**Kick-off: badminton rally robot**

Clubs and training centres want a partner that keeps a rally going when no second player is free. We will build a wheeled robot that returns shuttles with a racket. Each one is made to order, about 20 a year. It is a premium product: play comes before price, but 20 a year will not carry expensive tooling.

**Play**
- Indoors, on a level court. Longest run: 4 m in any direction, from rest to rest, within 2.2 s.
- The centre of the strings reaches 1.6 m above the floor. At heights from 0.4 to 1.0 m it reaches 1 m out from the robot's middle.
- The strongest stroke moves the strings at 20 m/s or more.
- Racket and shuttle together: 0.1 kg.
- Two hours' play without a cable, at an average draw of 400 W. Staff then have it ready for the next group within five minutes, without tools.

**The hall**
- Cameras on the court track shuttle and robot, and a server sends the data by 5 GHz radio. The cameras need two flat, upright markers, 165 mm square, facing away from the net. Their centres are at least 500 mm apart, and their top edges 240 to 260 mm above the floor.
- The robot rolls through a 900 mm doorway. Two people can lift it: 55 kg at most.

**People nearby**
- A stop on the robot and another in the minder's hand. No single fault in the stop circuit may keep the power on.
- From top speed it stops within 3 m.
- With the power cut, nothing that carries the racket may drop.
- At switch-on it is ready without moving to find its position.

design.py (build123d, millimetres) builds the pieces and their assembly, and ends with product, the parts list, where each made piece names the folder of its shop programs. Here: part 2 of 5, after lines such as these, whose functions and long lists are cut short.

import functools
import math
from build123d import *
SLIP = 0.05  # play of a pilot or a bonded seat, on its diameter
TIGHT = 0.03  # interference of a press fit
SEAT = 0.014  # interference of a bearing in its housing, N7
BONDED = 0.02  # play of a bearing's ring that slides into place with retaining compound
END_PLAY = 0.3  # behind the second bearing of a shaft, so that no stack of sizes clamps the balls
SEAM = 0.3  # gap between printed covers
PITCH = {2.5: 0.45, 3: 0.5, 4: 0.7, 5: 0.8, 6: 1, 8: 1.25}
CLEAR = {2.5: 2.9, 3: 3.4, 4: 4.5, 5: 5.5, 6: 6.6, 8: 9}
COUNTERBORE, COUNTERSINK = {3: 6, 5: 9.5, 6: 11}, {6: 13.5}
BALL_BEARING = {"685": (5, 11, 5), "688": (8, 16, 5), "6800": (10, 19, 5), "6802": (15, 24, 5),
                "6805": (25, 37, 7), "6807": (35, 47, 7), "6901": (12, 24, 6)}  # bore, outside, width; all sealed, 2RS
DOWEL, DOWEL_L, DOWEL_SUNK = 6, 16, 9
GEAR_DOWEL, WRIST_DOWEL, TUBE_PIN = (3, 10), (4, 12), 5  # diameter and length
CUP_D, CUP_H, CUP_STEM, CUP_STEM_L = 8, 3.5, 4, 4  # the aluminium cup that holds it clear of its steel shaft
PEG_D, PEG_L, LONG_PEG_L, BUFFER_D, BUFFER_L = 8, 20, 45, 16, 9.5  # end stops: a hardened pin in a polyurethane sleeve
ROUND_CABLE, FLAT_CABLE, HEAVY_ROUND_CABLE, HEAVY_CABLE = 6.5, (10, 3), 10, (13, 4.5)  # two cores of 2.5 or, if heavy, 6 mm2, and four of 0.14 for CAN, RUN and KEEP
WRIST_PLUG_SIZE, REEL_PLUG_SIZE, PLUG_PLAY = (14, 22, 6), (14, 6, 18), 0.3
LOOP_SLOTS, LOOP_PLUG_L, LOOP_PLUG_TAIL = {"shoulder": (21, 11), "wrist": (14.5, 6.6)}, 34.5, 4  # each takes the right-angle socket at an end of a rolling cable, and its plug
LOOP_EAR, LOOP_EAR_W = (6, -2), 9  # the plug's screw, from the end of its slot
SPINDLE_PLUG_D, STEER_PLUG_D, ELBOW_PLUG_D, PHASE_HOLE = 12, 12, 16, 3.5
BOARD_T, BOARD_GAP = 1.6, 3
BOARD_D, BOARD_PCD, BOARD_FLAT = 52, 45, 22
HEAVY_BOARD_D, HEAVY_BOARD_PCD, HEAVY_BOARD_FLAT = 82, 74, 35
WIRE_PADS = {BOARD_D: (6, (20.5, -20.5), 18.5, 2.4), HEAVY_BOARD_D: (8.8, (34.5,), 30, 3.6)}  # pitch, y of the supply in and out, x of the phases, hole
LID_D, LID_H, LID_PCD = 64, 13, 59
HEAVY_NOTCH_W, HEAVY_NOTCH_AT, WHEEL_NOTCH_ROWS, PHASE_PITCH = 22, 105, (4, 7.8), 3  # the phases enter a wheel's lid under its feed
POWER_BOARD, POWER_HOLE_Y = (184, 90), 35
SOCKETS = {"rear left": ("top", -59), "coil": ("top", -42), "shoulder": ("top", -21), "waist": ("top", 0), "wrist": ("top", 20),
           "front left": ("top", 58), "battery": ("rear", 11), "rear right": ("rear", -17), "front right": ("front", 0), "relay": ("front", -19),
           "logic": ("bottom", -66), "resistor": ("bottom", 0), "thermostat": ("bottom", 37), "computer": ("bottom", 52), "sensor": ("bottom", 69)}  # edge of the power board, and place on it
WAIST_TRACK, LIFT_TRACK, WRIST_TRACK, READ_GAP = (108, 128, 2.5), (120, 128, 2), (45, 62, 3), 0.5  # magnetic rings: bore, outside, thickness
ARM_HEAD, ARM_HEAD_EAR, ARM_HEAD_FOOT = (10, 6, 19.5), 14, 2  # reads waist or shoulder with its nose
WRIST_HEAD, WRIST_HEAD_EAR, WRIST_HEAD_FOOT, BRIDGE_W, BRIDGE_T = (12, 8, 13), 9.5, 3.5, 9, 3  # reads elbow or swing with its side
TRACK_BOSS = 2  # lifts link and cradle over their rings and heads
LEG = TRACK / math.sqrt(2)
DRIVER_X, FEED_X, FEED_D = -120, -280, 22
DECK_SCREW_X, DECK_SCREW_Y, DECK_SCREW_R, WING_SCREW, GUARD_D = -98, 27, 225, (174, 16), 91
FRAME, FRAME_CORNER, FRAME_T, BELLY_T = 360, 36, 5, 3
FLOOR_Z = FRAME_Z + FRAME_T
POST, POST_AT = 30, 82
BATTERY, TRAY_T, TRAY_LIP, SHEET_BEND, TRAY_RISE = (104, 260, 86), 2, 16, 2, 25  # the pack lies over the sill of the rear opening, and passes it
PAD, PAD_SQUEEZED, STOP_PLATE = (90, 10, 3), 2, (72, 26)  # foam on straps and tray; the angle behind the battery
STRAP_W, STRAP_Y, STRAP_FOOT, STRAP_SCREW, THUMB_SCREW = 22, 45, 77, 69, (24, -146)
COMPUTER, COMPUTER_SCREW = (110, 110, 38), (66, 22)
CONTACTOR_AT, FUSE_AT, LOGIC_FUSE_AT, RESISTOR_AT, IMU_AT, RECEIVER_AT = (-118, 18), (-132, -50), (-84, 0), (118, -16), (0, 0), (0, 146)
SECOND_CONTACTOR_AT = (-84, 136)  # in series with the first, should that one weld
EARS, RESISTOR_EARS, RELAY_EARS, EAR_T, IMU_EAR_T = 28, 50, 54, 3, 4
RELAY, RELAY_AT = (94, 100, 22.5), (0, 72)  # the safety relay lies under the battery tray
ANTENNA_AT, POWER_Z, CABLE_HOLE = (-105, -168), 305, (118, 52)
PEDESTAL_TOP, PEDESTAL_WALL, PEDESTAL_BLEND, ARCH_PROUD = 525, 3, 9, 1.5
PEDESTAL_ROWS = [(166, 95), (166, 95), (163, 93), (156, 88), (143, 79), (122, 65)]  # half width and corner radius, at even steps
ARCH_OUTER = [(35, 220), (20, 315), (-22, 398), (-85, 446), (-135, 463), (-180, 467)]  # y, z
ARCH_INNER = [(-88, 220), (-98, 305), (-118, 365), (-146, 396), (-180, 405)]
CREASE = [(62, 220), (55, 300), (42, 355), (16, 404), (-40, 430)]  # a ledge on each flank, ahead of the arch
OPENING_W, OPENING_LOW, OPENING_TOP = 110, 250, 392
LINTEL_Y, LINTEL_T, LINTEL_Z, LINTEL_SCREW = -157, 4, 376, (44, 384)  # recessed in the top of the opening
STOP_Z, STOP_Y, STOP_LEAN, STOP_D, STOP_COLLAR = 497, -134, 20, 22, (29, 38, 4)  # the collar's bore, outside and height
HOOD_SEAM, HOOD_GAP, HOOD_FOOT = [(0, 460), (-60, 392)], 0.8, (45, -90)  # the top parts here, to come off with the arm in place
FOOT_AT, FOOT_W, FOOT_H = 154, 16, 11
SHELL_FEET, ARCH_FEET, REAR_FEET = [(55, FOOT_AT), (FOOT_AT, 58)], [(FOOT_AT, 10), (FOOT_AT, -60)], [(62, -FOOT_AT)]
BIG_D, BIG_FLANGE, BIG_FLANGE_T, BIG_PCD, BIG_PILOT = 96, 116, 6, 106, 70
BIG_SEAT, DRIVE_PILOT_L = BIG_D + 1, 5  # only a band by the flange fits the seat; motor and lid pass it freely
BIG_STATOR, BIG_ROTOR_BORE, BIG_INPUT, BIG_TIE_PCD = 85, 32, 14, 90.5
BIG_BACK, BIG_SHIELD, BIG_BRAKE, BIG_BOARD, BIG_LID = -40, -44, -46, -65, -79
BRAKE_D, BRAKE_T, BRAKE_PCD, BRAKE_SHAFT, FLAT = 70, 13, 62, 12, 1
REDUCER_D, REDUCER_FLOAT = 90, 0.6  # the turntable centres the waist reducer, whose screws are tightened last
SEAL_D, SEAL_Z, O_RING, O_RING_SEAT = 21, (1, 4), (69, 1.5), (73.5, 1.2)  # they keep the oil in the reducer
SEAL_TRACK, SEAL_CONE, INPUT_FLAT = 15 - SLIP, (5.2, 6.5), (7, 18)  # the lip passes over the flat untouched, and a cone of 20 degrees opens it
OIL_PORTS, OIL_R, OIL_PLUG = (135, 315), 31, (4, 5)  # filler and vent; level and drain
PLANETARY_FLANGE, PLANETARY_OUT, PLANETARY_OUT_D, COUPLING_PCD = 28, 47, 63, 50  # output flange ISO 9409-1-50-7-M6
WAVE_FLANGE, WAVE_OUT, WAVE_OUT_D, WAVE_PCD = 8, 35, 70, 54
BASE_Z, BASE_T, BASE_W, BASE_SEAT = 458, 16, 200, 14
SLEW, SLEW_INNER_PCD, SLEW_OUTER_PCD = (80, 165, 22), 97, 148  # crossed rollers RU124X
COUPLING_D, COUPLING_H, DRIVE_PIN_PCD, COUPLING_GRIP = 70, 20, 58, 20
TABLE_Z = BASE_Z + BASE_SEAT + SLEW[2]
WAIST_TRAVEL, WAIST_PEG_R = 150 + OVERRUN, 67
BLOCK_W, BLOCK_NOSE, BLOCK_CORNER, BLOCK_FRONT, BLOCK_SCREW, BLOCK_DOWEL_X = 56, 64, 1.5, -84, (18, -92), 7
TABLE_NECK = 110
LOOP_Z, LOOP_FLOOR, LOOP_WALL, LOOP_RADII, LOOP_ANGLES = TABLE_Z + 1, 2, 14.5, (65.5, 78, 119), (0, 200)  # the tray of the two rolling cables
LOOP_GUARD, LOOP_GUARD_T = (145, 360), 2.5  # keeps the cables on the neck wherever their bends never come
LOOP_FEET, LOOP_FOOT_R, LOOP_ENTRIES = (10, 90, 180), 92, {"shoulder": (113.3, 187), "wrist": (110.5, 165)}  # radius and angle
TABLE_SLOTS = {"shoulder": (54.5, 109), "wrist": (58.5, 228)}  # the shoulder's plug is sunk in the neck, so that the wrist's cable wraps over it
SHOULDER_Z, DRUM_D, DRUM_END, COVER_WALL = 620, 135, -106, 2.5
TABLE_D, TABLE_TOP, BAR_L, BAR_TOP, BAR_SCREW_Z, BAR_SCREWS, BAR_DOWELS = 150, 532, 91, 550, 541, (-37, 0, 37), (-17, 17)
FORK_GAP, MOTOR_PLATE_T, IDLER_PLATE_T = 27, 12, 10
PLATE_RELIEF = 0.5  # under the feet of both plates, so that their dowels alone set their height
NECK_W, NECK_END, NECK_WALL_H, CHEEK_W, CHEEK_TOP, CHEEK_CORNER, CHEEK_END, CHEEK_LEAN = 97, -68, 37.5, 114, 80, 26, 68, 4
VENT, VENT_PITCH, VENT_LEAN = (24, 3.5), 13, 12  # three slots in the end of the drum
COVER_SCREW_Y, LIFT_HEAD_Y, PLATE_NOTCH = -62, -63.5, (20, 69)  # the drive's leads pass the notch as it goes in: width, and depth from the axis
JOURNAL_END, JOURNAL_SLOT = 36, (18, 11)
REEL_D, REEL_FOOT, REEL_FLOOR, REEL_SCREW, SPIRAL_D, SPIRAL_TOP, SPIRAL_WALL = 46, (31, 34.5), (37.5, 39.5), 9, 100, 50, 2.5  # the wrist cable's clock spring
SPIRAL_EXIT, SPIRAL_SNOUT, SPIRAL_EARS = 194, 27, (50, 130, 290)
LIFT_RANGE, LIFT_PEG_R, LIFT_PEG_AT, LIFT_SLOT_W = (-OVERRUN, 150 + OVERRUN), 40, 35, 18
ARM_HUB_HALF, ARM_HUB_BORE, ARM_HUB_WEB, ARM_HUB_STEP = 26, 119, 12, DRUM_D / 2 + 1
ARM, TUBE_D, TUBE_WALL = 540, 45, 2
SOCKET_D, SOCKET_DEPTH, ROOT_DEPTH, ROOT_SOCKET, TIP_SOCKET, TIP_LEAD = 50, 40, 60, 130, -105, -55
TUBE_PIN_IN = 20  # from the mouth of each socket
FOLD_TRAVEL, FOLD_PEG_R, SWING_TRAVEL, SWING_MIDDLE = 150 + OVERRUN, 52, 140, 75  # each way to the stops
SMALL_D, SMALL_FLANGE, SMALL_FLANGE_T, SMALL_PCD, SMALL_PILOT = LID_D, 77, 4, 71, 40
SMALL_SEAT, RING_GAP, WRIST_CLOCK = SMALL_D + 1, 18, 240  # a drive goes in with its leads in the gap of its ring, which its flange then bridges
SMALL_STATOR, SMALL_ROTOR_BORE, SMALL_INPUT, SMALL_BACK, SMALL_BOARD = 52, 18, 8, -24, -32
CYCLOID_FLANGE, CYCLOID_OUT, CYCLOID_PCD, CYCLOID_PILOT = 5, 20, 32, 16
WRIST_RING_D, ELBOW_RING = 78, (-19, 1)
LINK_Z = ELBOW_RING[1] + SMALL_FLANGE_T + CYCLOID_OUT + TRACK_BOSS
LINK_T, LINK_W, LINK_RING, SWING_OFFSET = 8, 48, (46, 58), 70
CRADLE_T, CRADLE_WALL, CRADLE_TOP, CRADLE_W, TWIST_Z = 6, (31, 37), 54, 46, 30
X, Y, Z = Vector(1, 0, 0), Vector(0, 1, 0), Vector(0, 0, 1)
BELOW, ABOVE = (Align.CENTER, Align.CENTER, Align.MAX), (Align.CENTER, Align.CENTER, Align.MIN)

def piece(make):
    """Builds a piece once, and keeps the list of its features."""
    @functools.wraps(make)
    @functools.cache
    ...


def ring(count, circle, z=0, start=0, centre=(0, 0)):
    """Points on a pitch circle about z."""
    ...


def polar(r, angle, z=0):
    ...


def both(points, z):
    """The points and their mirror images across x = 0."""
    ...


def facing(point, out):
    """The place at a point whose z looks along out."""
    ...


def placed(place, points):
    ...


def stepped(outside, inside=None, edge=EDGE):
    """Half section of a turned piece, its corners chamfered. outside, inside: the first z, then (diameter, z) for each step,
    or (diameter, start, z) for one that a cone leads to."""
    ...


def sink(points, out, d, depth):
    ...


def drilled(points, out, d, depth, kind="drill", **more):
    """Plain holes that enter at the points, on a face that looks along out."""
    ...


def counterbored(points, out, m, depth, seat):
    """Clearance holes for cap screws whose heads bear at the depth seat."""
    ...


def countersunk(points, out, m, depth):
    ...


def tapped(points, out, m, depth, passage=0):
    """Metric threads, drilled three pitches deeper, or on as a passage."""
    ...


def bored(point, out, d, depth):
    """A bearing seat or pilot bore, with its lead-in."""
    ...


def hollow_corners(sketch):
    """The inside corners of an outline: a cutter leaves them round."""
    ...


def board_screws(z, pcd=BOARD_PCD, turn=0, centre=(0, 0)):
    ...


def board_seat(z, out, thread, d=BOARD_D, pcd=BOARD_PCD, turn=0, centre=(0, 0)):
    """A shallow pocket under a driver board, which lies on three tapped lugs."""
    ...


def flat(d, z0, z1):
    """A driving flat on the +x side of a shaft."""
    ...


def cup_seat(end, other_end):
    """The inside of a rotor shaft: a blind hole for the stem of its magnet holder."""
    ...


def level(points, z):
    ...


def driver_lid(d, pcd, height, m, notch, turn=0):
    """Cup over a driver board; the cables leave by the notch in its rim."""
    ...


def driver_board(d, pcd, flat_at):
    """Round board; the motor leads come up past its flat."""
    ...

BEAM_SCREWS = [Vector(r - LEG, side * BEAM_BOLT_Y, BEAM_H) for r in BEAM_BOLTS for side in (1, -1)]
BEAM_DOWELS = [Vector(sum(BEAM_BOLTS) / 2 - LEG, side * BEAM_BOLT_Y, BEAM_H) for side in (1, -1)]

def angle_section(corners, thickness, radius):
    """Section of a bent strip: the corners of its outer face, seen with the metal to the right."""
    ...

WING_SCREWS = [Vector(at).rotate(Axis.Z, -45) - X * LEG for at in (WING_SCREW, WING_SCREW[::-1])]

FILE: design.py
# ================================================================ Frame

CORNERS = {"front right": 45, "front left": 135, "rear left": 225, "rear right": 315}
POSTS = both([(POST_AT, POST_AT), (POST_AT, -POST_AT)], 0)
STRAP_SCREWS = both([(STRAP_SCREW, STRAP_Y), (STRAP_SCREW, -STRAP_Y)], 0)
THUMB_SCREWS = both([THUMB_SCREW], 0)
COMPUTER_SCREWS = both([COMPUTER_SCREW, (COMPUTER_SCREW[0], -COMPUTER_SCREW[1])], 0)
ALL_FEET = both(SHELL_FEET + ARCH_FEET + REAR_FEET, 0)
EAR_WAYS = {CONTACTOR_AT: Y * EARS, FUSE_AT: Y * EARS, LOGIC_FUSE_AT: Y * EARS, RESISTOR_AT: Y * RESISTOR_EARS, IMU_AT: X * EARS, RECEIVER_AT: X * EARS,
            RELAY_AT: X * RELAY_EARS, SECOND_CONTACTOR_AT: X * EARS}


def each_leg(points, z):
    """Points of an outrigger, at all four."""
    return [Vector(p.X + LEG, p.Y, z).rotate(Axis.Z, turn) for turn in CORNERS.values() for p in points]


def feed_holes(z):
    return each_leg([X * FEED_X], z) + [Vector(*CABLE_HOLE, z)]


def ears(at, z):
    return [Vector(*at, z) + EAR_WAYS[at] * side for side in (1, -1)]


@piece
def make_frame_plate():
    with BuildPart() as plate:
        with BuildSketch():
            RectangleRounded(FRAME, FRAME, FRAME_CORNER)
        extrude(amount=FRAME_T)
        countersunk(each_leg(BEAM_SCREWS, FRAME_T), Z, 6, FRAME_T)
        drilled(each_leg(BEAM_DOWELS, FRAME_T), Z, DOWEL + TIGHT, FRAME_T, "ream")
        drilled(level(POSTS, FRAME_T), Z, CLEAR[8], FRAME_T)
        tapped(each_leg(WING_SCREWS, FRAME_T), Z, 3, FRAME_T)
        drilled(level(ALL_FEET, FRAME_T), Z, 5, FRAME_T)
        drilled(feed_holes(FRAME_T), Z, FEED_D, FRAME_T)
        tapped(level(STRAP_SCREWS + THUMB_SCREWS, FRAME_T), Z, 5, FRAME_T)
        tapped(level(COMPUTER_SCREWS, FRAME_T) + each_leg([X * (DECK_SCREW_R - LEG)], FRAME_T), Z, 4, FRAME_T)
        tapped([p for at in EAR_WAYS for p in ears(at, FRAME_T)], Z, 4, FRAME_T)
    return plate.part


@piece
def make_belly_plate():
    with BuildPart() as plate:
        with BuildSketch():
            RectangleRounded(FRAME, FRAME, FRAME_CORNER)
            RectangleRounded(150, 120, 20, mode=Mode.SUBTRACT)
        extrude(amount=BELLY_T)
        drilled(each_leg(BEAM_SCREWS, BELLY_T), Z, CLEAR[6], BELLY_T)
        drilled(level(ALL_FEET, BELLY_T), Z, 14, BELLY_T)
        drilled([Vector(*ANTENNA_AT, BELLY_T)], Z, 6.5, BELLY_T)
    return plate.part


def post_section():
    """30 x 30 profile with four slots of 8."""
    with BuildSketch(mode=Mode.PRIVATE) as section:
        RectangleRounded(POST, POST, 2)
        with PolarLocations(0, 4):
            slot = [(POST / 2 + 1, 4.1), (12.8, 4.1), (12.8, 8.2), (10, 8.2), (6.2, 4.4)]
            Polygon(*[(x, -y) for x, y in slot[::-1]], *slot, align=None, mode=Mode.SUBTRACT)
        Circle((8 - PITCH[8]) / 2, mode=Mode.SUBTRACT)
    return section.sketch_local


@piece
def make_post():
    with BuildPart() as post:
        extrude(post_section(), BASE_Z - FLOOR_Z)
        tapped([Vector()], -Z, 8, 22)
        tapped([Z * (BASE_Z - FLOOR_Z)], Z, 8, 22)
    return post.part


TRAY_END, TRAY_BACK = BATTERY[1] / 2 + PAD_SQUEEZED + TRAY_T, -BATTERY[1] / 2
STRAP_SIDE, STRAP_TOP = BATTERY[0] / 2 + 1 + TRAY_T, BATTERY[2] + PAD_SQUEEZED + TRAY_T


@piece
def make_battery_tray():
    """Open to the rear, where the battery slides out."""
    with BuildPart() as tray:
        extrude(Plane.YZ * angle_section([(TRAY_END, TRAY_LIP), (TRAY_END, 0), (TRAY_BACK - STOP_PLATE[1], 0)], TRAY_T, SHEET_BEND), BATTERY[0] / 2, both=True)
        with BuildSketch():
            with Locations((0, STRAP_Y), (0, -STRAP_Y)):
                RectangleRounded(2 * STRAP_FOOT, STRAP_W, 2)
        extrude(amount=TRAY_T)
        drilled(level(STRAP_SCREWS + THUMB_SCREWS, TRAY_T), Z, CLEAR[5], TRAY_T)
    return tray.part


@piece
def make_battery_stop():
    """Shuts the battery in; its two thumb screws are reached through the rear opening."""
    with BuildPart() as stop:
        extrude(Plane.YZ * angle_section([(TRAY_BACK, TRAY_LIP), (TRAY_BACK, 0), (TRAY_BACK - STOP_PLATE[1], 0)], TRAY_T, SHEET_BEND), STOP_PLATE[0] / 2, both=True)
        drilled(level(THUMB_SCREWS, TRAY_T), Z, CLEAR[5], TRAY_T)
    return stop.part


@piece
def make_battery_strap():
    corners = [(STRAP_FOOT, TRAY_T), (STRAP_SIDE, TRAY_T), (STRAP_SIDE, STRAP_TOP)]
    with BuildPart() as strap:
        extrude(Plane.XZ * angle_section([(-x, z) for x, z in corners] + corners[::-1], TRAY_T, SHEET_BEND), STRAP_W / 2, both=True)
        drilled(both([(STRAP_SCREW, 0)], TRAY_T), Z, CLEAR[5], TRAY_T)
    return strap.part


POWER_SCREWS = both([(POST_AT, POWER_HOLE_Y), (POST_AT, -POWER_HOLE_Y)], BOARD_T)


def socket_at(name):
    """Where a socket's mouth lies on the power board, and the way that it faces."""
    edge, along = SOCKETS[name]
    out = {"top": Y, "bottom": -Y, "front": X, "rear": -X}[edge]
    return Vector(out.X * POWER_BOARD[0] / 2, along) if out.X else Vector(along, out.Y * POWER_BOARD[1] / 2), out


@piece
def make_power_board():
    with BuildPart() as board:
        Box(*POWER_BOARD, BOARD_T, align=ABOVE)
        drilled(POWER_SCREWS, Z, 4.3, BOARD_T)
    return board.part


# ================================================================ Pedestal

STOP_OUT = (-Y).rotate(Axis.X, -STOP_LEAN)
STOP_AT = Vector(0, STOP_Y, STOP_Z) + STOP_OUT * 2
LINTEL_SCREWS = both([(LINTEL_SCREW[0], LINTEL_Y)], LINTEL_SCREW[1])
LINTEL_LUGS = [p + Y * LINTEL_T for p in LINTEL_SCREWS]


@functools.cache
def pedestal_body(inset):
    step = (PEDESTAL_TOP - FLOOR_Z) / (len(PEDESTAL_ROWS) - 1)
    with BuildPart() as body:
        for k, (half, corner) in enumerate(PEDESTAL_ROWS):
            with BuildSketch(Plane.XY.offset(FLOOR_Z + k * step)):
                RectangleRounded(2 * (half - inset), 2 * (half - inset), corner - inset)
        loft()
    return body.part


def under_arch(curve, shift):
    """All that lies behind and below an edge of the arch, moved forward and up by shift."""
    points = [(y + shift, z + shift) for y, z in curve]
    with BuildPart(mode=Mode.PRIVATE) as room:
        with BuildSketch(Plane.YZ):
            with BuildLine():
                Spline(*points)
                Polyline(points[-1], (points[-1][0], points[0][1]), points[0])
            make_face()
        extrude(amount=FRAME, both=True)
    return room.part


def feet(places):
    """Gusseted lugs inside the wall, each for a brass insert."""
    wall = PEDESTAL_ROWS[0][0] - FOOT_AT - 1.5
    for p in both(places, FLOOR_Z):
        out = X * math.copysign(1, p.X) if abs(p.X) == FOOT_AT else Y * math.copysign(1, p.Y)
        gusset = Face(Wire.make_polygon([p + out * r + Z * z for r, z in ((wall, 0), (-7, 0), (-7, FOOT_H), (wall, FOOT_H + wall + 9))]))
        extrude(gusset, FOOT_W / 2, both=True)
        sink([p], -Z, 5, 9)


@functools.cache
def pedestal_skin():
    with BuildPart(mode=Mode.PRIVATE) as hollow:
        add(pedestal_body(PEDESTAL_WALL))
        split(bisect_by=Plane.XY.offset(PEDESTAL_TOP - PEDESTAL_WALL), keep=Keep.BOTTOM)
        fillet(hollow.edges().group_by(Axis.Z)[-1], PEDESTAL_BLEND - PEDESTAL_WALL)
    with BuildPart() as skin:
        add(pedestal_body(0))
        fillet(skin.edges().group_by(Axis.Z)[-1], PEDESTAL_BLEND)
        add(hollow.part, mode=Mode.SUBTRACT)
        sink([Z * PEDESTAL_TOP], Z, TABLE_D + 3, PEDESTAL_WALL)
    return skin.part


def behind_seam(shift):
    """All that lies behind the hood's seam, moved forward by shift."""
    knee, end = [(y + shift, z) for y, z in HOOD_SEAM]
    outline = [(-FRAME, end[1]), end, knee, (knee[0], SHOULDER_Z), (-FRAME, SHOULDER_Z)]
    return extrude(Face(Wire.make_polygon([(0, y, z) for y, z in outline])), FRAME, both=True, mode=Mode.PRIVATE)


@piece
def make_pedestal_shell():
    with BuildPart() as shell:
        add(pedestal_body(-ARCH_PROUD))
        add(pedestal_body(PEDESTAL_WALL / 2), mode=Mode.SUBTRACT)
        add(under_arch(CREASE, 0), mode=Mode.INTERSECT)
        add(pedestal_skin())
        add(under_arch(ARCH_OUTER, SEAM), mode=Mode.SUBTRACT)
        add(behind_seam(HOOD_GAP / 2), mode=Mode.SUBTRACT)
        feet(SHELL_FEET)
    return shell.part


@piece
def make_pedestal_hood():
    """Rear half of the top, with the stop button in its collar; two ribbed legs stand on the arm base."""
    bore, outside, high = STOP_COLLAR
    legs, rim = PEDESTAL_TOP - 2 - BASE_Z - BASE_T, STOP_AT + STOP_OUT * high
    with BuildPart() as hood:
        with Locations(*HOOD_FEET):
            Cylinder(7, legs, align=ABOVE)
            Box(PEDESTAL_WALL, 60, legs, align=(Align.CENTER, Align.MAX, Align.MIN))
        add(pedestal_body(PEDESTAL_WALL / 2), mode=Mode.INTERSECT)
        add(pedestal_skin())
        add(under_arch(ARCH_OUTER, HOOD_GAP), mode=Mode.SUBTRACT)
        add(behind_seam(-HOOD_GAP / 2), mode=Mode.INTERSECT)
        with Locations(facing(rim, STOP_OUT)):
            Cylinder(outside / 2, high + 6, align=BELOW)
        sink([rim], STOP_OUT, bore, high)
        sink([STOP_AT], STOP_OUT, STOP_D + 0.3, 8)
        sink(HOOD_FEET, -Z, 5, 9)
    return hood.part


@piece
def make_pedestal_arch():
    with BuildPart() as arch:
        add(pedestal_body(-ARCH_PROUD))
        add(pedestal_body(PEDESTAL_WALL), mode=Mode.SUBTRACT)
        add(under_arch(ARCH_OUTER, 0), mode=Mode.INTERSECT)
        add(under_arch(ARCH_INNER, SEAM), mode=Mode.SUBTRACT)
        feet(ARCH_FEET)
        with Locations(*[p - Z * 7 for p in LINTEL_LUGS]):
            Box(14, 11, 48, align=(Align.CENTER, Align.MIN, Align.MIN))
        sink(LINTEL_LUGS, -Y, 5, 9)
    return arch.part


@piece
def make_pedestal_back():
    with BuildPart() as back:
        add(pedestal_body(0))
        add(pedestal_body(PEDESTAL_WALL), mode=Mode.SUBTRACT)
        add(under_arch(ARCH_INNER, 0), mode=Mode.INTERSECT)
        with BuildSketch(Plane.XZ):
            with Locations((0, OPENING_LOW)):
                RectangleRounded(OPENING_W, OPENING_TOP - OPENING_LOW, 14, align=(Align.CENTER, Align.MIN))
        extrude(amount=FRAME, mode=Mode.SUBTRACT)
        with Locations((0, LINTEL_Y, LINTEL_Z)):
            Box(OPENING_W + 10, LINTEL_T, OPENING_TOP + 3 - LINTEL_Z, align=(Align.CENTER, Align.MIN, Align.MIN))
        sink(LINTEL_SCREWS, -Y, CLEAR[4], LINTEL_T)
        feet(REAR_FEET)
    return back.part


# ================================================================ Motor of waist and shoulder; z = 0 is its front face

BIG_SCREWS, BRAKE_SCREWS = ring(8, BIG_PCD, 0, 22.5), ring(3, BRAKE_PCD, BIG_BRAKE, 60)
BIG_BEARING = BALL_BEARING["6802"]
BIG_REAR, BIG_END = BIG_BACK + 2 - BIG_BEARING[2], BIG_BOARD + BOARD_GAP + CUP_H
BIG_LEADS = [(X * 38.5).rotate(Axis.Z, turn) for turn in (-16.5, -5.5, 5.5, 16.5)]  # three phases and the brake
CASE_SCREWS = ring(4, BIG_PCD, -BIG_FLANGE_T)
CASE_SCREW_SEAT = 3.2
OIL_MOUTHS = [(polar(BIG_FLANGE / 2, angle, -BIG_FLANGE_T / 2), polar(1, angle)) for angle in OIL_PORTS]


@piece
def make_motor_housing():
    """Four sunk screws close the reducer on it at the bench. With the axis level, oil goes in at the upper port until it shows at the lower."""
    with BuildPart() as housing:
        revolve(stepped([BIG_BACK, (BIG_D - SLIP, -BIG_FLANGE_T - DRIVE_PILOT_L), (BIG_SEAT - SLIP, -BIG_FLANGE_T), (BIG_FLANGE, 0), (BIG_PILOT - SLIP, 3), (30, SEAL_Z[1])],
                        [BIG_BACK, (BIG_STATOR + SLIP, -12), (BIG_STATOR - 4, -BIG_FLANGE_T), (BIG_BEARING[1] - SEAT, 0), (SEAL_D, SEAL_Z[1])]), Axis.Z)
        for mouth, out in OIL_MOUTHS:
            tapped([mouth], out, OIL_PLUG[0], OIL_PLUG[1] + 1.5, BIG_FLANGE / 2 - OIL_R + 3.5)
        drilled([polar(OIL_R, angle, 3) for angle in OIL_PORTS], Z, 2.5, 3 + BIG_FLANGE_T / 2, "counterbore")
        counterbored(CASE_SCREWS, -Z, 3, BIG_FLANGE_T, CASE_SCREW_SEAT)
        drilled(BIG_SCREWS, Z, CLEAR[5], BIG_FLANGE_T)
        tapped(board_screws(BIG_BACK, BIG_TIE_PCD), -Z, 3, 8.5)
    return housing.part


@piece
def make_motor_shaft():
    """The seal's track is hardened and plunge-ground."""
    with BuildPart() as shaft:
        revolve(stepped([BIG_END, (BRAKE_SHAFT, BIG_REAR), (BIG_BEARING[0], BIG_BACK + 2), (17.5, -34), (BIG_ROTOR_BORE - SLIP, -11), (35, -8),
                         (17.5, -BIG_BEARING[2]), (BIG_BEARING[0], 0), (SEAL_TRACK, SEAL_CONE[0]), (BIG_INPUT, SEAL_CONE[1], INPUT_FLAT[1])],
                        cup_seat(BIG_END, INPUT_FLAT[1])), Axis.Z)
        flat(BIG_INPUT, *INPUT_FLAT)
        flat(BRAKE_SHAFT, BIG_END, BIG_BRAKE)
    return shaft.part


@piece
def make_end_shield():
    with BuildPart() as shield:
        revolve(stepped([BIG_BRAKE, (BIG_STATOR, BIG_SHIELD), (BIG_D - SLIP, BIG_BACK), (BIG_STATOR, BIG_BACK + 2)],
                        [BIG_BRAKE, (21, BIG_REAR - END_PLAY), (BIG_BEARING[1] - SEAT, BIG_BACK + 2)]), Axis.Z)
        drilled(board_screws(BIG_SHIELD, BIG_TIE_PCD), -Z, CLEAR[3], BIG_BACK - BIG_SHIELD)
        tapped(BRAKE_SCREWS, -Z, 3, 8)
        drilled(level(BIG_LEADS, BIG_BRAKE), -Z, 5, 8)
    return shield.part


@piece
def make_brake_housing():
    """Covers the brake and carries the driver."""
    with BuildPart() as cup:
        revolve(stepped([BIG_BOARD, (BIG_D - SLIP, BIG_SHIELD)], [BIG_BOARD, (16, BIG_BOARD + 5.5), (BIG_STATOR + SLIP, BIG_SHIELD)]), Axis.Z)
        board_seat(BIG_BOARD, -Z, 5.5, HEAVY_BOARD_D, HEAVY_BOARD_PCD)
        drilled(board_screws(BIG_BOARD, BIG_TIE_PCD), -Z, CLEAR[3], BIG_SHIELD - BIG_BOARD)
        drilled(level(BIG_LEADS, BIG_BOARD + BOARD_GAP), -Z, 5, 2.5)
    return cup.part


@piece
def make_heavy_driver_board():
    return driver_board(HEAVY_BOARD_D, HEAVY_BOARD_PCD, HEAVY_BOARD_FLAT)


@piece
def make_heavy_driver_lid():
    return driver_lid(BIG_D, BIG_TIE_PCD, BIG_BOARD - BIG_LID, 3, HEAVY_NOTCH_W, HEAVY_NOTCH_AT)


# ================================================================ Waist

SLEW_OUTER_SCREWS, SLEW_INNER_SCREWS = ring(10, SLEW_OUTER_PCD, 0, 18), ring(10, SLEW_INNER_PCD, 0, 18)
OUTPUT_DOWEL, *OUTPUT_SCREWS = ring(8, COUPLING_PCD)
DRIVE_PINS, HOOD_FEET = ring(2, DRIVE_PIN_PCD, 0, 112.5), both([HOOD_FOOT], BASE_Z + BASE_T)
COUPLING_Z = BASE_Z - PLANETARY_FLANGE + PLANETARY_OUT
COUPLING_SCREWS = [polar(DRIVE_PIN_PCD / 2, angle) for angle in (22.5, 157.5, 202.5, 337.5)]
BLOCK_SCREWS, TRAY_FEET = both([BLOCK_SCREW], 0), [polar(LOOP_FOOT_R, angle, BASE_Z + BASE_T) for angle in LOOP_FEET]
BLOCK_DOWELS = both([(BLOCK_DOWEL_X, BLOCK_SCREW[1])], 0)
TABLE_FLANGE_T = 10
WAIST_TRACK_Z, TRAY_PLUG_Z = LOOP_Z + LOOP_FLOOR - WAIST_TRACK[2], LOOP_Z + LOOP_FLOOR + LOOP_WALL - LOOP_PLUG_L
WAIST_HEAD = Plane(origin=(0, BLOCK_FRONT, WAIST_TRACK_Z + ARM_HEAD[1] / 2), x_dir=X, z_dir=Y).location
ARM_HEAD_SCREWS = both([(ARM_HEAD_EAR, 0)], 0)


def lead_slot(r, angle, z):
    """The place of a plug's slot, which lies along the circle."""
    return Pos(polar(r, angle, z)) * Rot(0, 0, angle + 90)


def loop_ear(name, z=0):
    return Vector(LOOP_SLOTS[name][0] / 2 + LOOP_EAR[0], LOOP_EAR[1], z)


@piece
def make_arm_base():
    """Takes the waist bearing on top and the reducer from below."""
    with BuildPart() as base:
        with BuildSketch():
            RectangleRounded(BASE_W, BASE_W, BASE_W / 2 - POST_AT)
        extrude(amount=BASE_T)
        sink([Z * BASE_T], Z, SLEW[1] + 0.2, BASE_T - BASE_SEAT)
        sink([Z * BASE_SEAT], Z, 128, 1)
        bored(Z * (BASE_SEAT - 1), Z, REDUCER_D + REDUCER_FLOAT, BASE_SEAT - 1)
        tapped(level(BIG_SCREWS, BASE_SEAT - 1), Z, 5, BASE_SEAT - 1)
        tapped(level(SLEW_OUTER_SCREWS, BASE_SEAT), Z, 5, BASE_SEAT)
        drilled(level(POSTS + BLOCK_SCREWS, BASE_T), Z, CLEAR[8], BASE_T)
        drilled(level(BLOCK_DOWELS, BASE_T), Z, DOWEL - TIGHT, BASE_T, "ream")
        drilled(level(HOOD_FEET + TRAY_FEET, BASE_T), Z, 5, BASE_T)
    return base.part


@piece
def make_waist_stop():
    """Dowelled to the arm base, and carries the encoder's head. Its nose reaches over the tray's guard into the way of the turntable's buffer."""
    top = TABLE_TOP - TABLE_FLANGE_T - 1 - BASE_Z - BASE_T
    flank = 180 - WAIST_TRAVEL - math.degrees(math.asin(BUFFER_D / 2 / WAIST_PEG_R))
    side = [Vector(BLOCK_W / 2, -BASE_W / 2), Vector(BLOCK_W / 2, -BLOCK_W / 2 / math.tan(math.radians(flank)))]
    with BuildPart() as block:
        with BuildSketch() as outline:
            Polygon(*side, (0, 0), *[(-p.X, p.Y) for p in side[::-1]], align=None)
            Circle(BLOCK_NOSE, mode=Mode.SUBTRACT)
            fillet(outline.vertices().group_by(Axis.Y)[-1], BLOCK_CORNER)
        extrude(amount=top)
        with Locations((0, BLOCK_FRONT)):
            Box(BASE_W, BASE_W, top - BUFFER_L + 0.5, align=(Align.CENTER, Align.MIN, Align.MIN), mode=Mode.SUBTRACT)
        tapped(BLOCK_SCREWS, -Z, 8, 16)
        drilled(BLOCK_DOWELS, -Z, DOWEL + SEAT, DOWEL_SUNK, "ream")
        tapped(placed(Pos(0, 0, -BASE_Z - BASE_T) * WAIST_HEAD, ARM_HEAD_SCREWS), Y, 2.5, 7)
    return block.part


@piece
def make_cable_tray():
    """Floor and walls of the two flat cables, which stand on edge and roll between the outer wall and the turntable's neck.
    They end in right-angle sockets, and so never leave their plane."""
    (inner, rear, wall), floor = LOOP_RADII, LOOP_Z + LOOP_FLOOR
    with BuildPart() as tray:
        sector = [(0, 0), *[polar(BASE_W, LOOP_ANGLES[0] + k * (LOOP_ANGLES[1] - LOOP_ANGLES[0]) / 3) for k in range(4)]]
        with BuildSketch(Plane.XY.offset(LOOP_Z)):
            Circle(wall + LOOP_FLOOR)
            Polygon(*sector, align=None, mode=Mode.INTERSECT)
            Circle(rear)
            Circle(inner, mode=Mode.SUBTRACT)
        extrude(amount=LOOP_FLOOR + LOOP_WALL)
        with Locations(Z * floor):
            Cylinder(wall, LOOP_WALL, align=ABOVE, mode=Mode.SUBTRACT)
        with BuildSketch(Plane.XY.offset(floor)):
            SlotArc(Edge.make_circle(inner + LOOP_GUARD_T / 2, Plane.XY, *LOOP_GUARD), LOOP_GUARD_T)
        extrude(amount=HEAVY_CABLE[0] + 1)
        with Locations(*TRAY_FEET):
            Cylinder(6.5, LOOP_Z - BASE_Z - BASE_T, align=ABOVE)
        for name, (length, width) in LOOP_SLOTS.items():
            seat = lead_slot(*LOOP_ENTRIES[name], TRAY_PLUG_Z) * FLIP
            with BuildSketch(seat):
                SlotOverall(length + 4, width + 4)
                with Locations(loop_ear(name)):
                    Circle(5.5)
            extrude(amount=TRAY_PLUG_Z - LOOP_Z)
            with BuildSketch(seat):
                SlotOverall(length, width)
            extrude(amount=TRAY_PLUG_Z - floor, mode=Mode.SUBTRACT)
            sink(placed(seat, [loop_ear(name)]), -Z, 5, 9)
        with Locations(WAIST_HEAD):
            Box(ARM_HEAD[0] + 2, ARM_HEAD[1] + 1, 2 * ARM_HEAD[2], align=ABOVE, mode=Mode.SUBTRACT)
        with BuildSketch(Plane.XY.offset(LOOP_Z)):  # for the screws of the posts
            with PolarLocations(POST_AT * math.sqrt(2) + 5, 2, 45, 180):
                SlotCenterToCenter(10, 15)
        extrude(amount=LOOP_FLOOR + LOOP_WALL, mode=Mode.SUBTRACT)
        sink(TRAY_FEET, -Z, 5, 9)
    return tray.part


@piece
def make_waist_coupling():
    """Clamped under the turntable by four screws, which carry 240 Nm by friction, and clocked by two dowels. Its top is faced to the measured stack."""
    with BuildPart() as coupling:
        revolve(stepped([-2, (COUPLING_D - SLIP, COUPLING_H)], [-2, (PLANETARY_OUT_D + SLIP, 0), (28, COUPLING_H)]), Axis.Z)
        counterbored(level(OUTPUT_SCREWS, COUPLING_H), Z, 6, COUPLING_H, 6.5)
        drilled(level([OUTPUT_DOWEL], COUPLING_H), Z, DOWEL - TIGHT, COUPLING_H, "ream")
        drilled(level(DRIVE_PINS, COUPLING_H), Z, DOWEL - TIGHT, DOWEL_SUNK, "ream")
        tapped(level(COUPLING_SCREWS, COUPLING_H), Z, 6, 12)
    return coupling.part


TABLE_SEAT = 10


@piece
def make_turntable():
    """z = 0 lies on the waist bearing. The two shoulder plates are dowelled and screwed to the sides of its bar."""
    top, bar, recess = TABLE_TOP - TABLE_Z, BAR_TOP - TABLE_Z, COUPLING_Z + COUPLING_H - TABLE_Z
    with BuildPart() as table:
        revolve(stepped([-5, (SLEW[0] - SLIP, 0), (WAIST_TRACK[0] - SLIP, LOOP_Z + LOOP_FLOOR - TABLE_Z), (TABLE_NECK, top - TABLE_FLANGE_T), (TABLE_D, top), (112, bar)],
                        [-5, (COUPLING_D, recess), (24, bar)]), Axis.Z)
        for side in (Y, -Y):
            with Locations(side * (FORK_GAP + 20) + Z * top):
                Box(TABLE_D, 40, bar - top, align=ABOVE, mode=Mode.SUBTRACT)
            tapped([Vector(x, 0, BAR_SCREW_Z - TABLE_Z) + side * FORK_GAP for x in BAR_SCREWS], side, 6, 14.5)
            drilled([Vector(x, 0, BAR_SCREW_Z - TABLE_Z) + side * FORK_GAP for x in BAR_DOWELS], side, DOWEL - TIGHT, DOWEL_SUNK, "ream")
        for name, slot in LOOP_SLOTS.items():
            seat = lead_slot(*TABLE_SLOTS[name], top)
            with BuildSketch(seat):
                SlotOverall(*slot)
            extrude(amount=-top, mode=Mode.SUBTRACT)
            tapped(placed(seat, [loop_ear(name)]), Z, 4, 6.5)
        drilled([Vector(WAIST_PEG_R, 0, top)], Z, PEG_D - TIGHT, TABLE_FLANGE_T, "ream")
        counterbored(level(COUPLING_SCREWS, bar), Z, 6, bar - recess, bar - recess - COUPLING_GRIP)
        for p in SLEW_INNER_SCREWS:
            face = bar if abs(p.Y) < FORK_GAP else top
            drilled([p + Z * face], Z, COUNTERBORE[5], face - TABLE_SEAT, "counterbore")
        drilled(SLEW_INNER_SCREWS, -Z, CLEAR[5], TABLE_SEAT)
        drilled(level(DRIVE_PINS, recess), -Z, DOWEL + SEAT, DOWEL_SUNK, "ream")
        with Locations(*both([(BAR_L / 2 + 10, 0)], top)):
            Box(20, TABLE_D, bar - top, align=ABOVE, mode=Mode.SUBTRACT)
    return table.part


# ================================================================ Shoulder

TABLE_Y = TABLE_TOP - SHOULDER_Z
PLATE_SCREWS, PLATE_DOWELS = ([Vector(x, BAR_SCREW_Z - SHOULDER_Z) for x in row] for row in (BAR_SCREWS, BAR_DOWELS))
WAVE_SCREWS = ring(10, WAVE_PCD, ARM_HUB_HALF, 18)
ARM_HUB_SCREWS = WAVE_SCREWS[1:-1]  # the cable's channel takes the place of two
WAVE_Z = BIG_FLANGE_T - FORK_GAP
IDLER_BEARING = BALL_BEARING["6805"]
COVER_PLAY = 0.2
LIFT_HEAD = Pos(0, LIFT_HEAD_Y, WAVE_Z - READ_GAP - ARM_HEAD[2])
REEL_SCREWS = ring(2, 2 * REEL_SCREW, JOURNAL_END, 90)
SPIRAL_SCREWS = [polar(SPIRAL_D / 2 + SPIRAL_WALL + 3, angle, SPIRAL_TOP + 2) for angle in SPIRAL_EARS]


def cover_screws(width, z):
    return [(Vector(0, COVER_SCREW_Y, z) + side * width / 2, side) for side in (X, -X)]

def drum_outline(inset, low):
    with BuildSketch(mode=Mode.PRIVATE) as outline:
        Circle(DRUM_D / 2 - inset)
        Rectangle(NECK_W - 2 * inset, -low, align=(Align.CENTER, Align.MAX))
        fillet(hollow_corners(outline), 9 + inset)
    return outline.sketch_local


def cheek_outline(inset, low):
    with BuildSketch(mode=Mode.PRIVATE) as outline:
        with Locations((0, low)):
            Rectangle(CHEEK_W - 2 * inset, CHEEK_TOP - inset - low, align=(Align.CENTER, Align.MIN))
        fillet(outline.vertices().group_by(Axis.Y)[-1], CHEEK_CORNER - inset)
    return outline.sketch_local


@piece
def make_shoulder_plate():
    face, inset = Z * -FORK_GAP, COVER_WALL + COVER_PLAY
    with BuildPart() as plate:
        extrude(Pos(face) * drum_outline(inset, TABLE_Y + PLATE_RELIEF), -MOTOR_PLATE_T)
        bored(face, Z, BIG_SEAT, MOTOR_PLATE_T)
        with BuildSketch(Plane(face)):
            SlotCenterPoint((0, -BIG_SEAT / 2), (0, PLATE_NOTCH[0] / 2 - PLATE_NOTCH[1]), PLATE_NOTCH[0])
        extrude(amount=-MOTOR_PLATE_T, mode=Mode.SUBTRACT)
        tapped(placed(LIFT_HEAD, level(ARM_HEAD_SCREWS, ARM_HEAD_FOOT)), -Z, 2.5, 7)
        tapped(level(BIG_SCREWS, face.Z), Z, 5, MOTOR_PLATE_T)
        counterbored(level(PLATE_SCREWS, face.Z - MOTOR_PLATE_T), -Z, 6, MOTOR_PLATE_T, 6.5)
        drilled(level(PLATE_DOWELS, face.Z), Z, DOWEL + TIGHT, MOTOR_PLATE_T, "ream")
        for point, out in cover_screws(NECK_W - 2 * inset, face.Z - MOTOR_PLATE_T / 2):
            tapped([point], out, 3, 7)
    return plate.part


@piece
def make_idler_plate():
    """Its H7 seat slides over the arm hub's bearing, and the ends of its curved slot stop the hub's buffer."""
    face, inset = Z * FORK_GAP, COVER_WALL + COVER_PLAY
    play = math.degrees((LIFT_SLOT_W - BUFFER_D) / 2 / LIFT_PEG_R)
    first, last = LIFT_PEG_AT + LIFT_RANGE[0] + play, LIFT_PEG_AT + LIFT_RANGE[1] - play
    with BuildPart() as plate:
        extrude(Pos(face) * cheek_outline(inset, TABLE_Y + PLATE_RELIEF), IDLER_PLATE_T)
        bored(face, -Z, IDLER_BEARING[1] + BONDED, IDLER_BEARING[2] + END_PLAY)
        sink([face], -Z, 33, IDLER_PLATE_T)
        with BuildSketch(Plane(face)):
            SlotArc(Edge.make_three_point_arc(*[polar(LIFT_PEG_R, angle) for angle in (first, 90, last)]), LIFT_SLOT_W)
        extrude(amount=IDLER_PLATE_T, mode=Mode.SUBTRACT)
        drilled([polar(39, angle, face.Z) for angle in (240, 300)], -Z, 22, IDLER_PLATE_T)
        tapped(level(SPIRAL_SCREWS, face.Z), -Z, 3, IDLER_PLATE_T)
        counterbored(level(PLATE_SCREWS, face.Z + IDLER_PLATE_T), Z, 6, IDLER_PLATE_T, 6)
        drilled(level(PLATE_DOWELS, face.Z), -Z, DOWEL + TIGHT, IDLER_PLATE_T, "ream")
        for point, out in cover_screws(CHEEK_W - 2 * inset, face.Z + IDLER_PLATE_T / 2):
            tapped([point], out, 3, 7)
    return plate.part


@piece
def make_cable_reel():
    """Turns with the arm hub. A flat cable leaves the plug in its middle by the groove, and lies round it in two loose turns, like a clock spring."""
    (foot, low), (length, width, _), groove = REEL_FOOT, REEL_PLUG_SIZE, (REEL_D + FLAT_CABLE[1]) / 4
    top = SPIRAL_TOP - 0.5
    with BuildPart() as reel:
        revolve(stepped([low, (foot, REEL_FLOOR[0]), (SPIRAL_D - 2, REEL_FLOOR[1])], [low, (IDLER_BEARING[0] + COVER_PLAY, JOURNAL_END), (0, REEL_FLOOR[1])], 0.3), Axis.Z)
        with BuildSketch(Plane.XY.offset(REEL_FLOOR[1])) as drum:
            Circle(REEL_D / 2)
            SlotArc(Edge.make_three_point_arc((0, 0), (groove, groove), (0, 2 * groove)), FLAT_CABLE[1] + COVER_PLAY, mode=Mode.SUBTRACT)
            fillet(drum.vertices().sort_by(Axis.X)[-1], 0.6)
        extrude(amount=top - REEL_FLOOR[1])
        with Locations((-length / 2, 0, top)):
            Box(length + PLUG_PLAY, width + PLUG_PLAY, top - JOURNAL_END, align=BELOW, mode=Mode.SUBTRACT)
        sink(level(REEL_SCREWS, top), Z, 6.5, top - REEL_FLOOR[1])
        sink(REEL_SCREWS, -Z, CLEAR[3], top - JOURNAL_END)
    return reel.part


@piece
def make_reel_cover():
    """Shuts the clock spring in, and holds its outer end in a snug snout."""
    back, r, top = FORK_GAP + IDLER_PLATE_T, SPIRAL_D / 2, SPIRAL_SCREWS[0].Z
    snout = (Align.MAX, Align.MIN)
    with BuildPart() as cover:
        with BuildSketch(Plane.XY.offset(back)):
            Circle(r + SPIRAL_WALL)
            with PolarLocations(r + SPIRAL_WALL, 1, SPIRAL_EXIT):
                Rectangle(5 * SPIRAL_WALL, SPIRAL_SNOUT, align=snout)
            with Locations(level(SPIRAL_SCREWS, 0)):
                Circle(4)
        extrude(amount=top - back)
        with BuildSketch(Plane.XY.offset(back)) as room:
            Circle(r)
            with PolarLocations(r, 1, SPIRAL_EXIT):
                Rectangle(FLAT_CABLE[1], r, align=snout)
            fillet(hollow_corners(room), 0.6)
        extrude(amount=SPIRAL_TOP - back, mode=Mode.SUBTRACT)
        sink([Z * top], Z, REEL_D - 10, top - SPIRAL_TOP)
        sink(SPIRAL_SCREWS, Z, CLEAR[3], top - back)
    return cover.part


def drum_body(inset):
    low = TABLE_Y + 0.5 - inset
    with BuildPart(mode=Mode.PRIVATE) as neck:
        extrude(Pos(0, 0, inset - FORK_GAP) * drum_outline(inset, low), NECK_END + FORK_GAP)
        with BuildSketch(Plane.XY.offset(inset - FORK_GAP)):
            Circle(DRUM_D / 2 - inset)
        extrude(amount=DRUM_END + FORK_GAP)
        fillet(neck.edges().group_by(Axis.Z)[0], 5 - inset)
    return neck.part


@piece
def make_motor_cover():
    """Its drum reaches over the oil plugs, and the walls of its neck run on under the arm hub to the cheek."""
    with BuildPart() as cover:
        add(drum_body(0))
        add(drum_body(COVER_WALL), mode=Mode.SUBTRACT)
        with BuildSketch(Plane.XY.offset(-FORK_GAP)):
            with Locations(*both([((NECK_W - COVER_WALL) / 2, TABLE_Y + 0.5)], 0)):
                Rectangle(COVER_WALL, NECK_WALL_H, align=(Align.CENTER, Align.MIN))
            Circle(DRUM_D / 2 + 1, mode=Mode.SUBTRACT)
        extrude(amount=2 * FORK_GAP - 0.5)
        extrude(Pos(0, 0, -FORK_GAP) * (drum_outline(0, TABLE_Y + 0.5) - drum_outline(COVER_WALL, TABLE_Y)), BIG_FLANGE_T - 1)
        with BuildSketch(Plane.XY.offset(DRUM_END)):
            with GridLocations(VENT_PITCH, 0, 3, 1):
                SlotOverall(*VENT, rotation=90 - VENT_LEAN)
        extrude(amount=COVER_WALL, mode=Mode.SUBTRACT)
        for point, out in cover_screws(NECK_W, -FORK_GAP - MOTOR_PLATE_T / 2):
            sink([point], out, CLEAR[3], COVER_WALL)
    return cover.part


def cheek_body(inset):
    low = TABLE_Y + 0.5 - inset
    back = Plane(origin=(0, TABLE_Y, CHEEK_END - inset), z_dir=Z.rotate(Axis.X, -CHEEK_LEAN))
    with BuildPart(mode=Mode.PRIVATE) as body:
        extrude(Pos(0, 0, FORK_GAP - inset) * cheek_outline(inset, low), CHEEK_END)
        split(bisect_by=back, keep=Keep.BOTTOM)
        fillet(body.faces().sort_by(Axis.Z)[-1].edges().filter_by(lambda e: e.center().Y > low + 1), 12 - inset)
    return body.part


@piece
def make_cheek_cover():
    with BuildPart() as cover:
        add(cheek_body(0))
        add(cheek_body(COVER_WALL), mode=Mode.SUBTRACT)
        for point, out in cover_screws(CHEEK_W, FORK_GAP + IDLER_PLATE_T / 2):
            sink([point], out, CLEAR[3], COVER_WALL)
    return cover.part


ROOT_FLOOR, TIP_FLOOR = ROOT_SOCKET - ROOT_DEPTH, TIP_SOCKET + SOCKET_DEPTH
ROOT_PIN, TIP_PIN = ROOT_SOCKET - TUBE_PIN_IN, TIP_SOCKET + TUBE_PIN_IN
TUBE_SEAT, LIFT_PEG = TUBE_D + 0.2, polar(LIFT_PEG_R, LIFT_PEG_AT, ARM_HUB_HALF)


def pin_holes(x):
    """For the cross pin that clocks the tube in a socket, and holds it should the bond fail."""
    for out in (Z, -Z):
        drilled([X * x + out * SOCKET_D / 2], out, TUBE_PIN - TIGHT, 3.5, "ream")


@piece
def make_arm_hub():
    """Cup over the reducer, with the encoder's ring in its rim, the socket of the tube, and a hollow journal for the cable, which turns with it."""
    output = WAVE_Z + WAVE_OUT
    with BuildPart() as hub:
        with BuildSketch() as outline:
            Circle(DRUM_D / 2)
            Rectangle(ROOT_FLOOR, 2 * ARM_HUB_HALF, align=(Align.MIN, Align.CENTER))
            fillet(hollow_corners(outline), 9)
        extrude(amount=ARM_HUB_HALF, both=True)
        with BuildSketch(Plane.YZ.offset(ROOT_FLOOR)):
            Circle(SOCKET_D / 2)
        extrude(amount=ROOT_DEPTH)
        with Locations(Z * ARM_HUB_HALF):
            Cylinder(14, FORK_GAP - ARM_HUB_HALF, align=ABOVE)
            Cylinder(IDLER_BEARING[0] / 2, JOURNAL_END - ARM_HUB_HALF, align=ABOVE)
        with Locations(Z * WAVE_Z):
            Box(2 * ARM_HUB_STEP, 2 * ARM_HUB_STEP, ARM_HUB_HALF, align=BELOW, mode=Mode.SUBTRACT)
        sink([Z * WAVE_Z], -Z, LIFT_TRACK[1] + SLIP, LIFT_TRACK[2])
        sink([Z * -ARM_HUB_HALF], -Z, ARM_HUB_BORE, ARM_HUB_HALF + ARM_HUB_WEB)
        bored(Z * ARM_HUB_WEB, -Z, WAVE_OUT_D + SLIP, output - ARM_HUB_WEB)
        with BuildSketch(Plane.XY.offset(ARM_HUB_WEB)):
            SlotCenterPoint((25, 0), (0, 0), JOURNAL_SLOT[1])
        extrude(amount=11, mode=Mode.SUBTRACT)
        with BuildSketch(Plane.XY.offset(JOURNAL_END)):
            SlotOverall(*JOURNAL_SLOT)
        extrude(amount=output - JOURNAL_END, mode=Mode.SUBTRACT)
        tapped(REEL_SCREWS, Z, 3, 7.5)
        counterbored(ARM_HUB_SCREWS, Z, 6, ARM_HUB_HALF - output, 6.5)
        drilled([LIFT_PEG], Z, PEG_D - TIGHT, ARM_HUB_HALF - ARM_HUB_WEB, "ream")
        bored(X * ROOT_SOCKET, X, TUBE_SEAT, ROOT_DEPTH)
        drilled([Vector(ROOT_FLOOR, 0, ARM_HUB_WEB)], X, 16, 20, "counterbore")
        pin_holes(ROOT_PIN)
    return hub.part


# ================================================================ Wrist; z = 0 is the front face of its motor

SMALL_SCREWS, CYCLOID_SCREWS = ring(6, SMALL_PCD, 0, 30), ring(6, CYCLOID_PCD)
CYCLOID_DOWELS = ring(2, CYCLOID_PCD, 0, 30)
SMALL_LEADS = [Vector(WIRE_PADS[BOARD_D][2], k * WIRE_PADS[BOARD_D][0], SMALL_BOARD + BOARD_GAP) for k in (-1, 0, 1)]  # straight under the driver's pads
SMALL_BEARING = BALL_BEARING["6800"]
SMALL_FRONT, SMALL_REAR = -4.5, -25.5


@piece
def make_wrist_housing():
    with BuildPart() as housing:
        revolve(stepped([SMALL_BACK, (SMALL_D - SLIP, -SMALL_FLANGE_T - DRIVE_PILOT_L), (SMALL_SEAT - SLIP, -SMALL_FLANGE_T), (SMALL_FLANGE, 0), (SMALL_PILOT - SLIP, 2)],
                        [SMALL_BACK, (SMALL_STATOR + SLIP, -8), (SMALL_STATOR - 3, SMALL_FRONT), (SMALL_BEARING[1] - SEAT, SMALL_FRONT + SMALL_BEARING[2]), (16, 2)]), Axis.Z)
        drilled(SMALL_SCREWS, Z, CLEAR[3], SMALL_FLANGE_T)
        tapped(board_screws(SMALL_BACK, LID_PCD), -Z, 2.5, 6)
    return housing.part


@piece
def make_wrist_shaft():
    end = SMALL_BOARD + BOARD_GAP + CUP_H
    with BuildPart() as shaft:
        revolve(stepped([end, (SMALL_BEARING[0], SMALL_REAR + SMALL_BEARING[2]), (12.5, -18.5), (SMALL_ROTOR_BORE - SLIP, -7.5), (20, -6),
                         (12.5, SMALL_FRONT), (SMALL_BEARING[0], SMALL_FRONT + SMALL_BEARING[2]), (SMALL_INPUT, 12)], cup_seat(end, 12), 0.3), Axis.Z)
        flat(SMALL_INPUT, 3, 12)
    return shaft.part


@piece
def make_wrist_shield():
    boss = SMALL_REAR + SMALL_BEARING[2]
    with BuildPart() as shield:
        revolve(stepped([SMALL_BOARD, (SMALL_D - SLIP, SMALL_BACK), (SMALL_STATOR, SMALL_BACK + 1.5), (25, boss)],
                        [SMALL_BOARD, (16, SMALL_REAR - END_PLAY), (SMALL_BEARING[1] - SEAT, boss)]), Axis.Z)
        board_seat(SMALL_BOARD, -Z, SMALL_BACK + 1.5 - SMALL_BOARD)
        drilled(board_screws(SMALL_BOARD, LID_PCD), -Z, CLEAR[2.5], SMALL_BACK - SMALL_BOARD)
        drilled(SMALL_LEADS, -Z, PHASE_HOLE, SMALL_BACK + 1.5 - SMALL_BOARD - BOARD_GAP)
    return shield.part


WRIST_READ = WRIST_TRACK[1] / 2 + READ_GAP
WRIST_HEAD_SEAT = Pos(WRIST_READ + WRIST_HEAD[1] / 2, 0, CYCLOID_FLANGE + BRIDGE_T) * Rot(0, 0, 90)
WRIST_HEAD_SCREWS = both([(WRIST_HEAD_EAR, 0)], 0)
BRIDGE_SCREWS = [SMALL_SCREWS[0], SMALL_SCREWS[-1]]


@piece
def make_encoder_bridge():
    """Lies under two of the reducer's screws, and carries the head that reads the joint's output."""
    with BuildPart() as bridge:
        with BuildSketch():
            SlotArc(Edge.make_three_point_arc(*[polar(WRIST_READ + BRIDGE_W / 2, angle) for angle in (-30, 0, 30)]), BRIDGE_W)
        extrude(amount=BRIDGE_T)
        drilled(level(BRIDGE_SCREWS, BRIDGE_T), Z, CLEAR[3], BRIDGE_T)
        tapped(level(placed(WRIST_HEAD_SEAT, WRIST_HEAD_SCREWS), BRIDGE_T), Z, 2.5, BRIDGE_T)
    return bridge.part


def drive_seat(face, depth):
    """Seat and threads for a wrist drive, with the gap for its leads on x."""
    out = Plane(face).z_dir
    bored(face.position, out, SMALL_SEAT, depth)
    tapped(placed(face, SMALL_SCREWS), out, 3, 9)
    with Locations(face):
        Box(WRIST_RING_D, RING_GAP, depth, align=(Align.MIN, Align.CENTER, Align.MAX), mode=Mode.SUBTRACT)


ELBOW_NECK = -WRIST_RING_D / 2 - 2
FOLD_PEG_Z = LINK_Z - BUFFER_L - 2


@piece
def make_elbow_fitting():
    """Socket for the tube, and the ring that holds the elbow drive. The lug on its neck stops the link's buffer."""
    low, high = ELBOW_RING
    lug = polar(FOLD_PEG_R, FOLD_TRAVEL).Y - BUFFER_D / 2
    with BuildPart() as fitting:
        with BuildSketch(Plane.XY.offset(low)):
            Circle(WRIST_RING_D / 2)
            Polygon((ELBOW_NECK, -SOCKET_D / 2 - 1), (-12, -37), (-12, 37), (ELBOW_NECK, SOCKET_D / 2 + 1), align=None)
        extrude(amount=high - low)
        with BuildSketch(Plane.YZ.offset(TIP_SOCKET)):
            Circle(SOCKET_D / 2)
        extrude(amount=ELBOW_NECK - TIP_SOCKET)
        with Locations(X * ELBOW_NECK):
            Box(14, 2 * lug, LINK_Z - 1, align=(Align.MAX, Align.CENTER, Align.MIN))
        with BuildSketch(Plane.XY.offset(FOLD_PEG_Z - 0.5)):
            with Locations((ELBOW_NECK - 3, lug + 10), (ELBOW_NECK - 3, -lug - 10)):
                RectangleRounded(40, 20, 9)
        extrude(amount=BUFFER_D, mode=Mode.SUBTRACT)
        drive_seat(Pos(0, 0, high), high - low)
        bored(X * TIP_SOCKET, -X, TUBE_SEAT, SOCKET_DEPTH)
        sink([X * TIP_FLOOR], -X, 36, 20)
        drilled([Vector(TIP_LEAD, -SOCKET_D / 2, 0)], -Y, ELBOW_PLUG_D, 10)
        pin_holes(TIP_PIN)
    return fitting.part


SWING_SEAT = Pos(LINK_RING[1], 0, SWING_OFFSET) * Rot(0, 90, 0) * Rot(0, 0, WRIST_CLOCK)
SWING_POST = polar((CRADLE_W + BUFFER_D) / 2 / math.sin(math.radians(SWING_TRAVEL)), SWING_MIDDLE)  # the cradle's flanks meet it
SWING_PEG = Vector(LINK_RING[1], SWING_POST.X, SWING_OFFSET + SWING_POST.Y)


def output_boss(z, thickness):
    """Under a plate that lies on z: the boss that meets a wrist drive's output and centres the encoder's ring, and the holes through both."""
    face, depth = z - TRACK_BOSS, thickness + TRACK_BOSS
    with Locations(Z * z):
        Cylinder((WRIST_TRACK[0] - SLIP) / 2, TRACK_BOSS, align=BELOW)
    bored(Z * face, -Z, CYCLOID_PILOT + 2 * SLIP, depth)  # the pilot leads, the pins locate
    drilled(level(CYCLOID_SCREWS, face), -Z, CLEAR[4], depth)
    drilled(level(CYCLOID_DOWELS, face), -Z, WRIST_DOWEL[0] - TIGHT, depth, "ream")
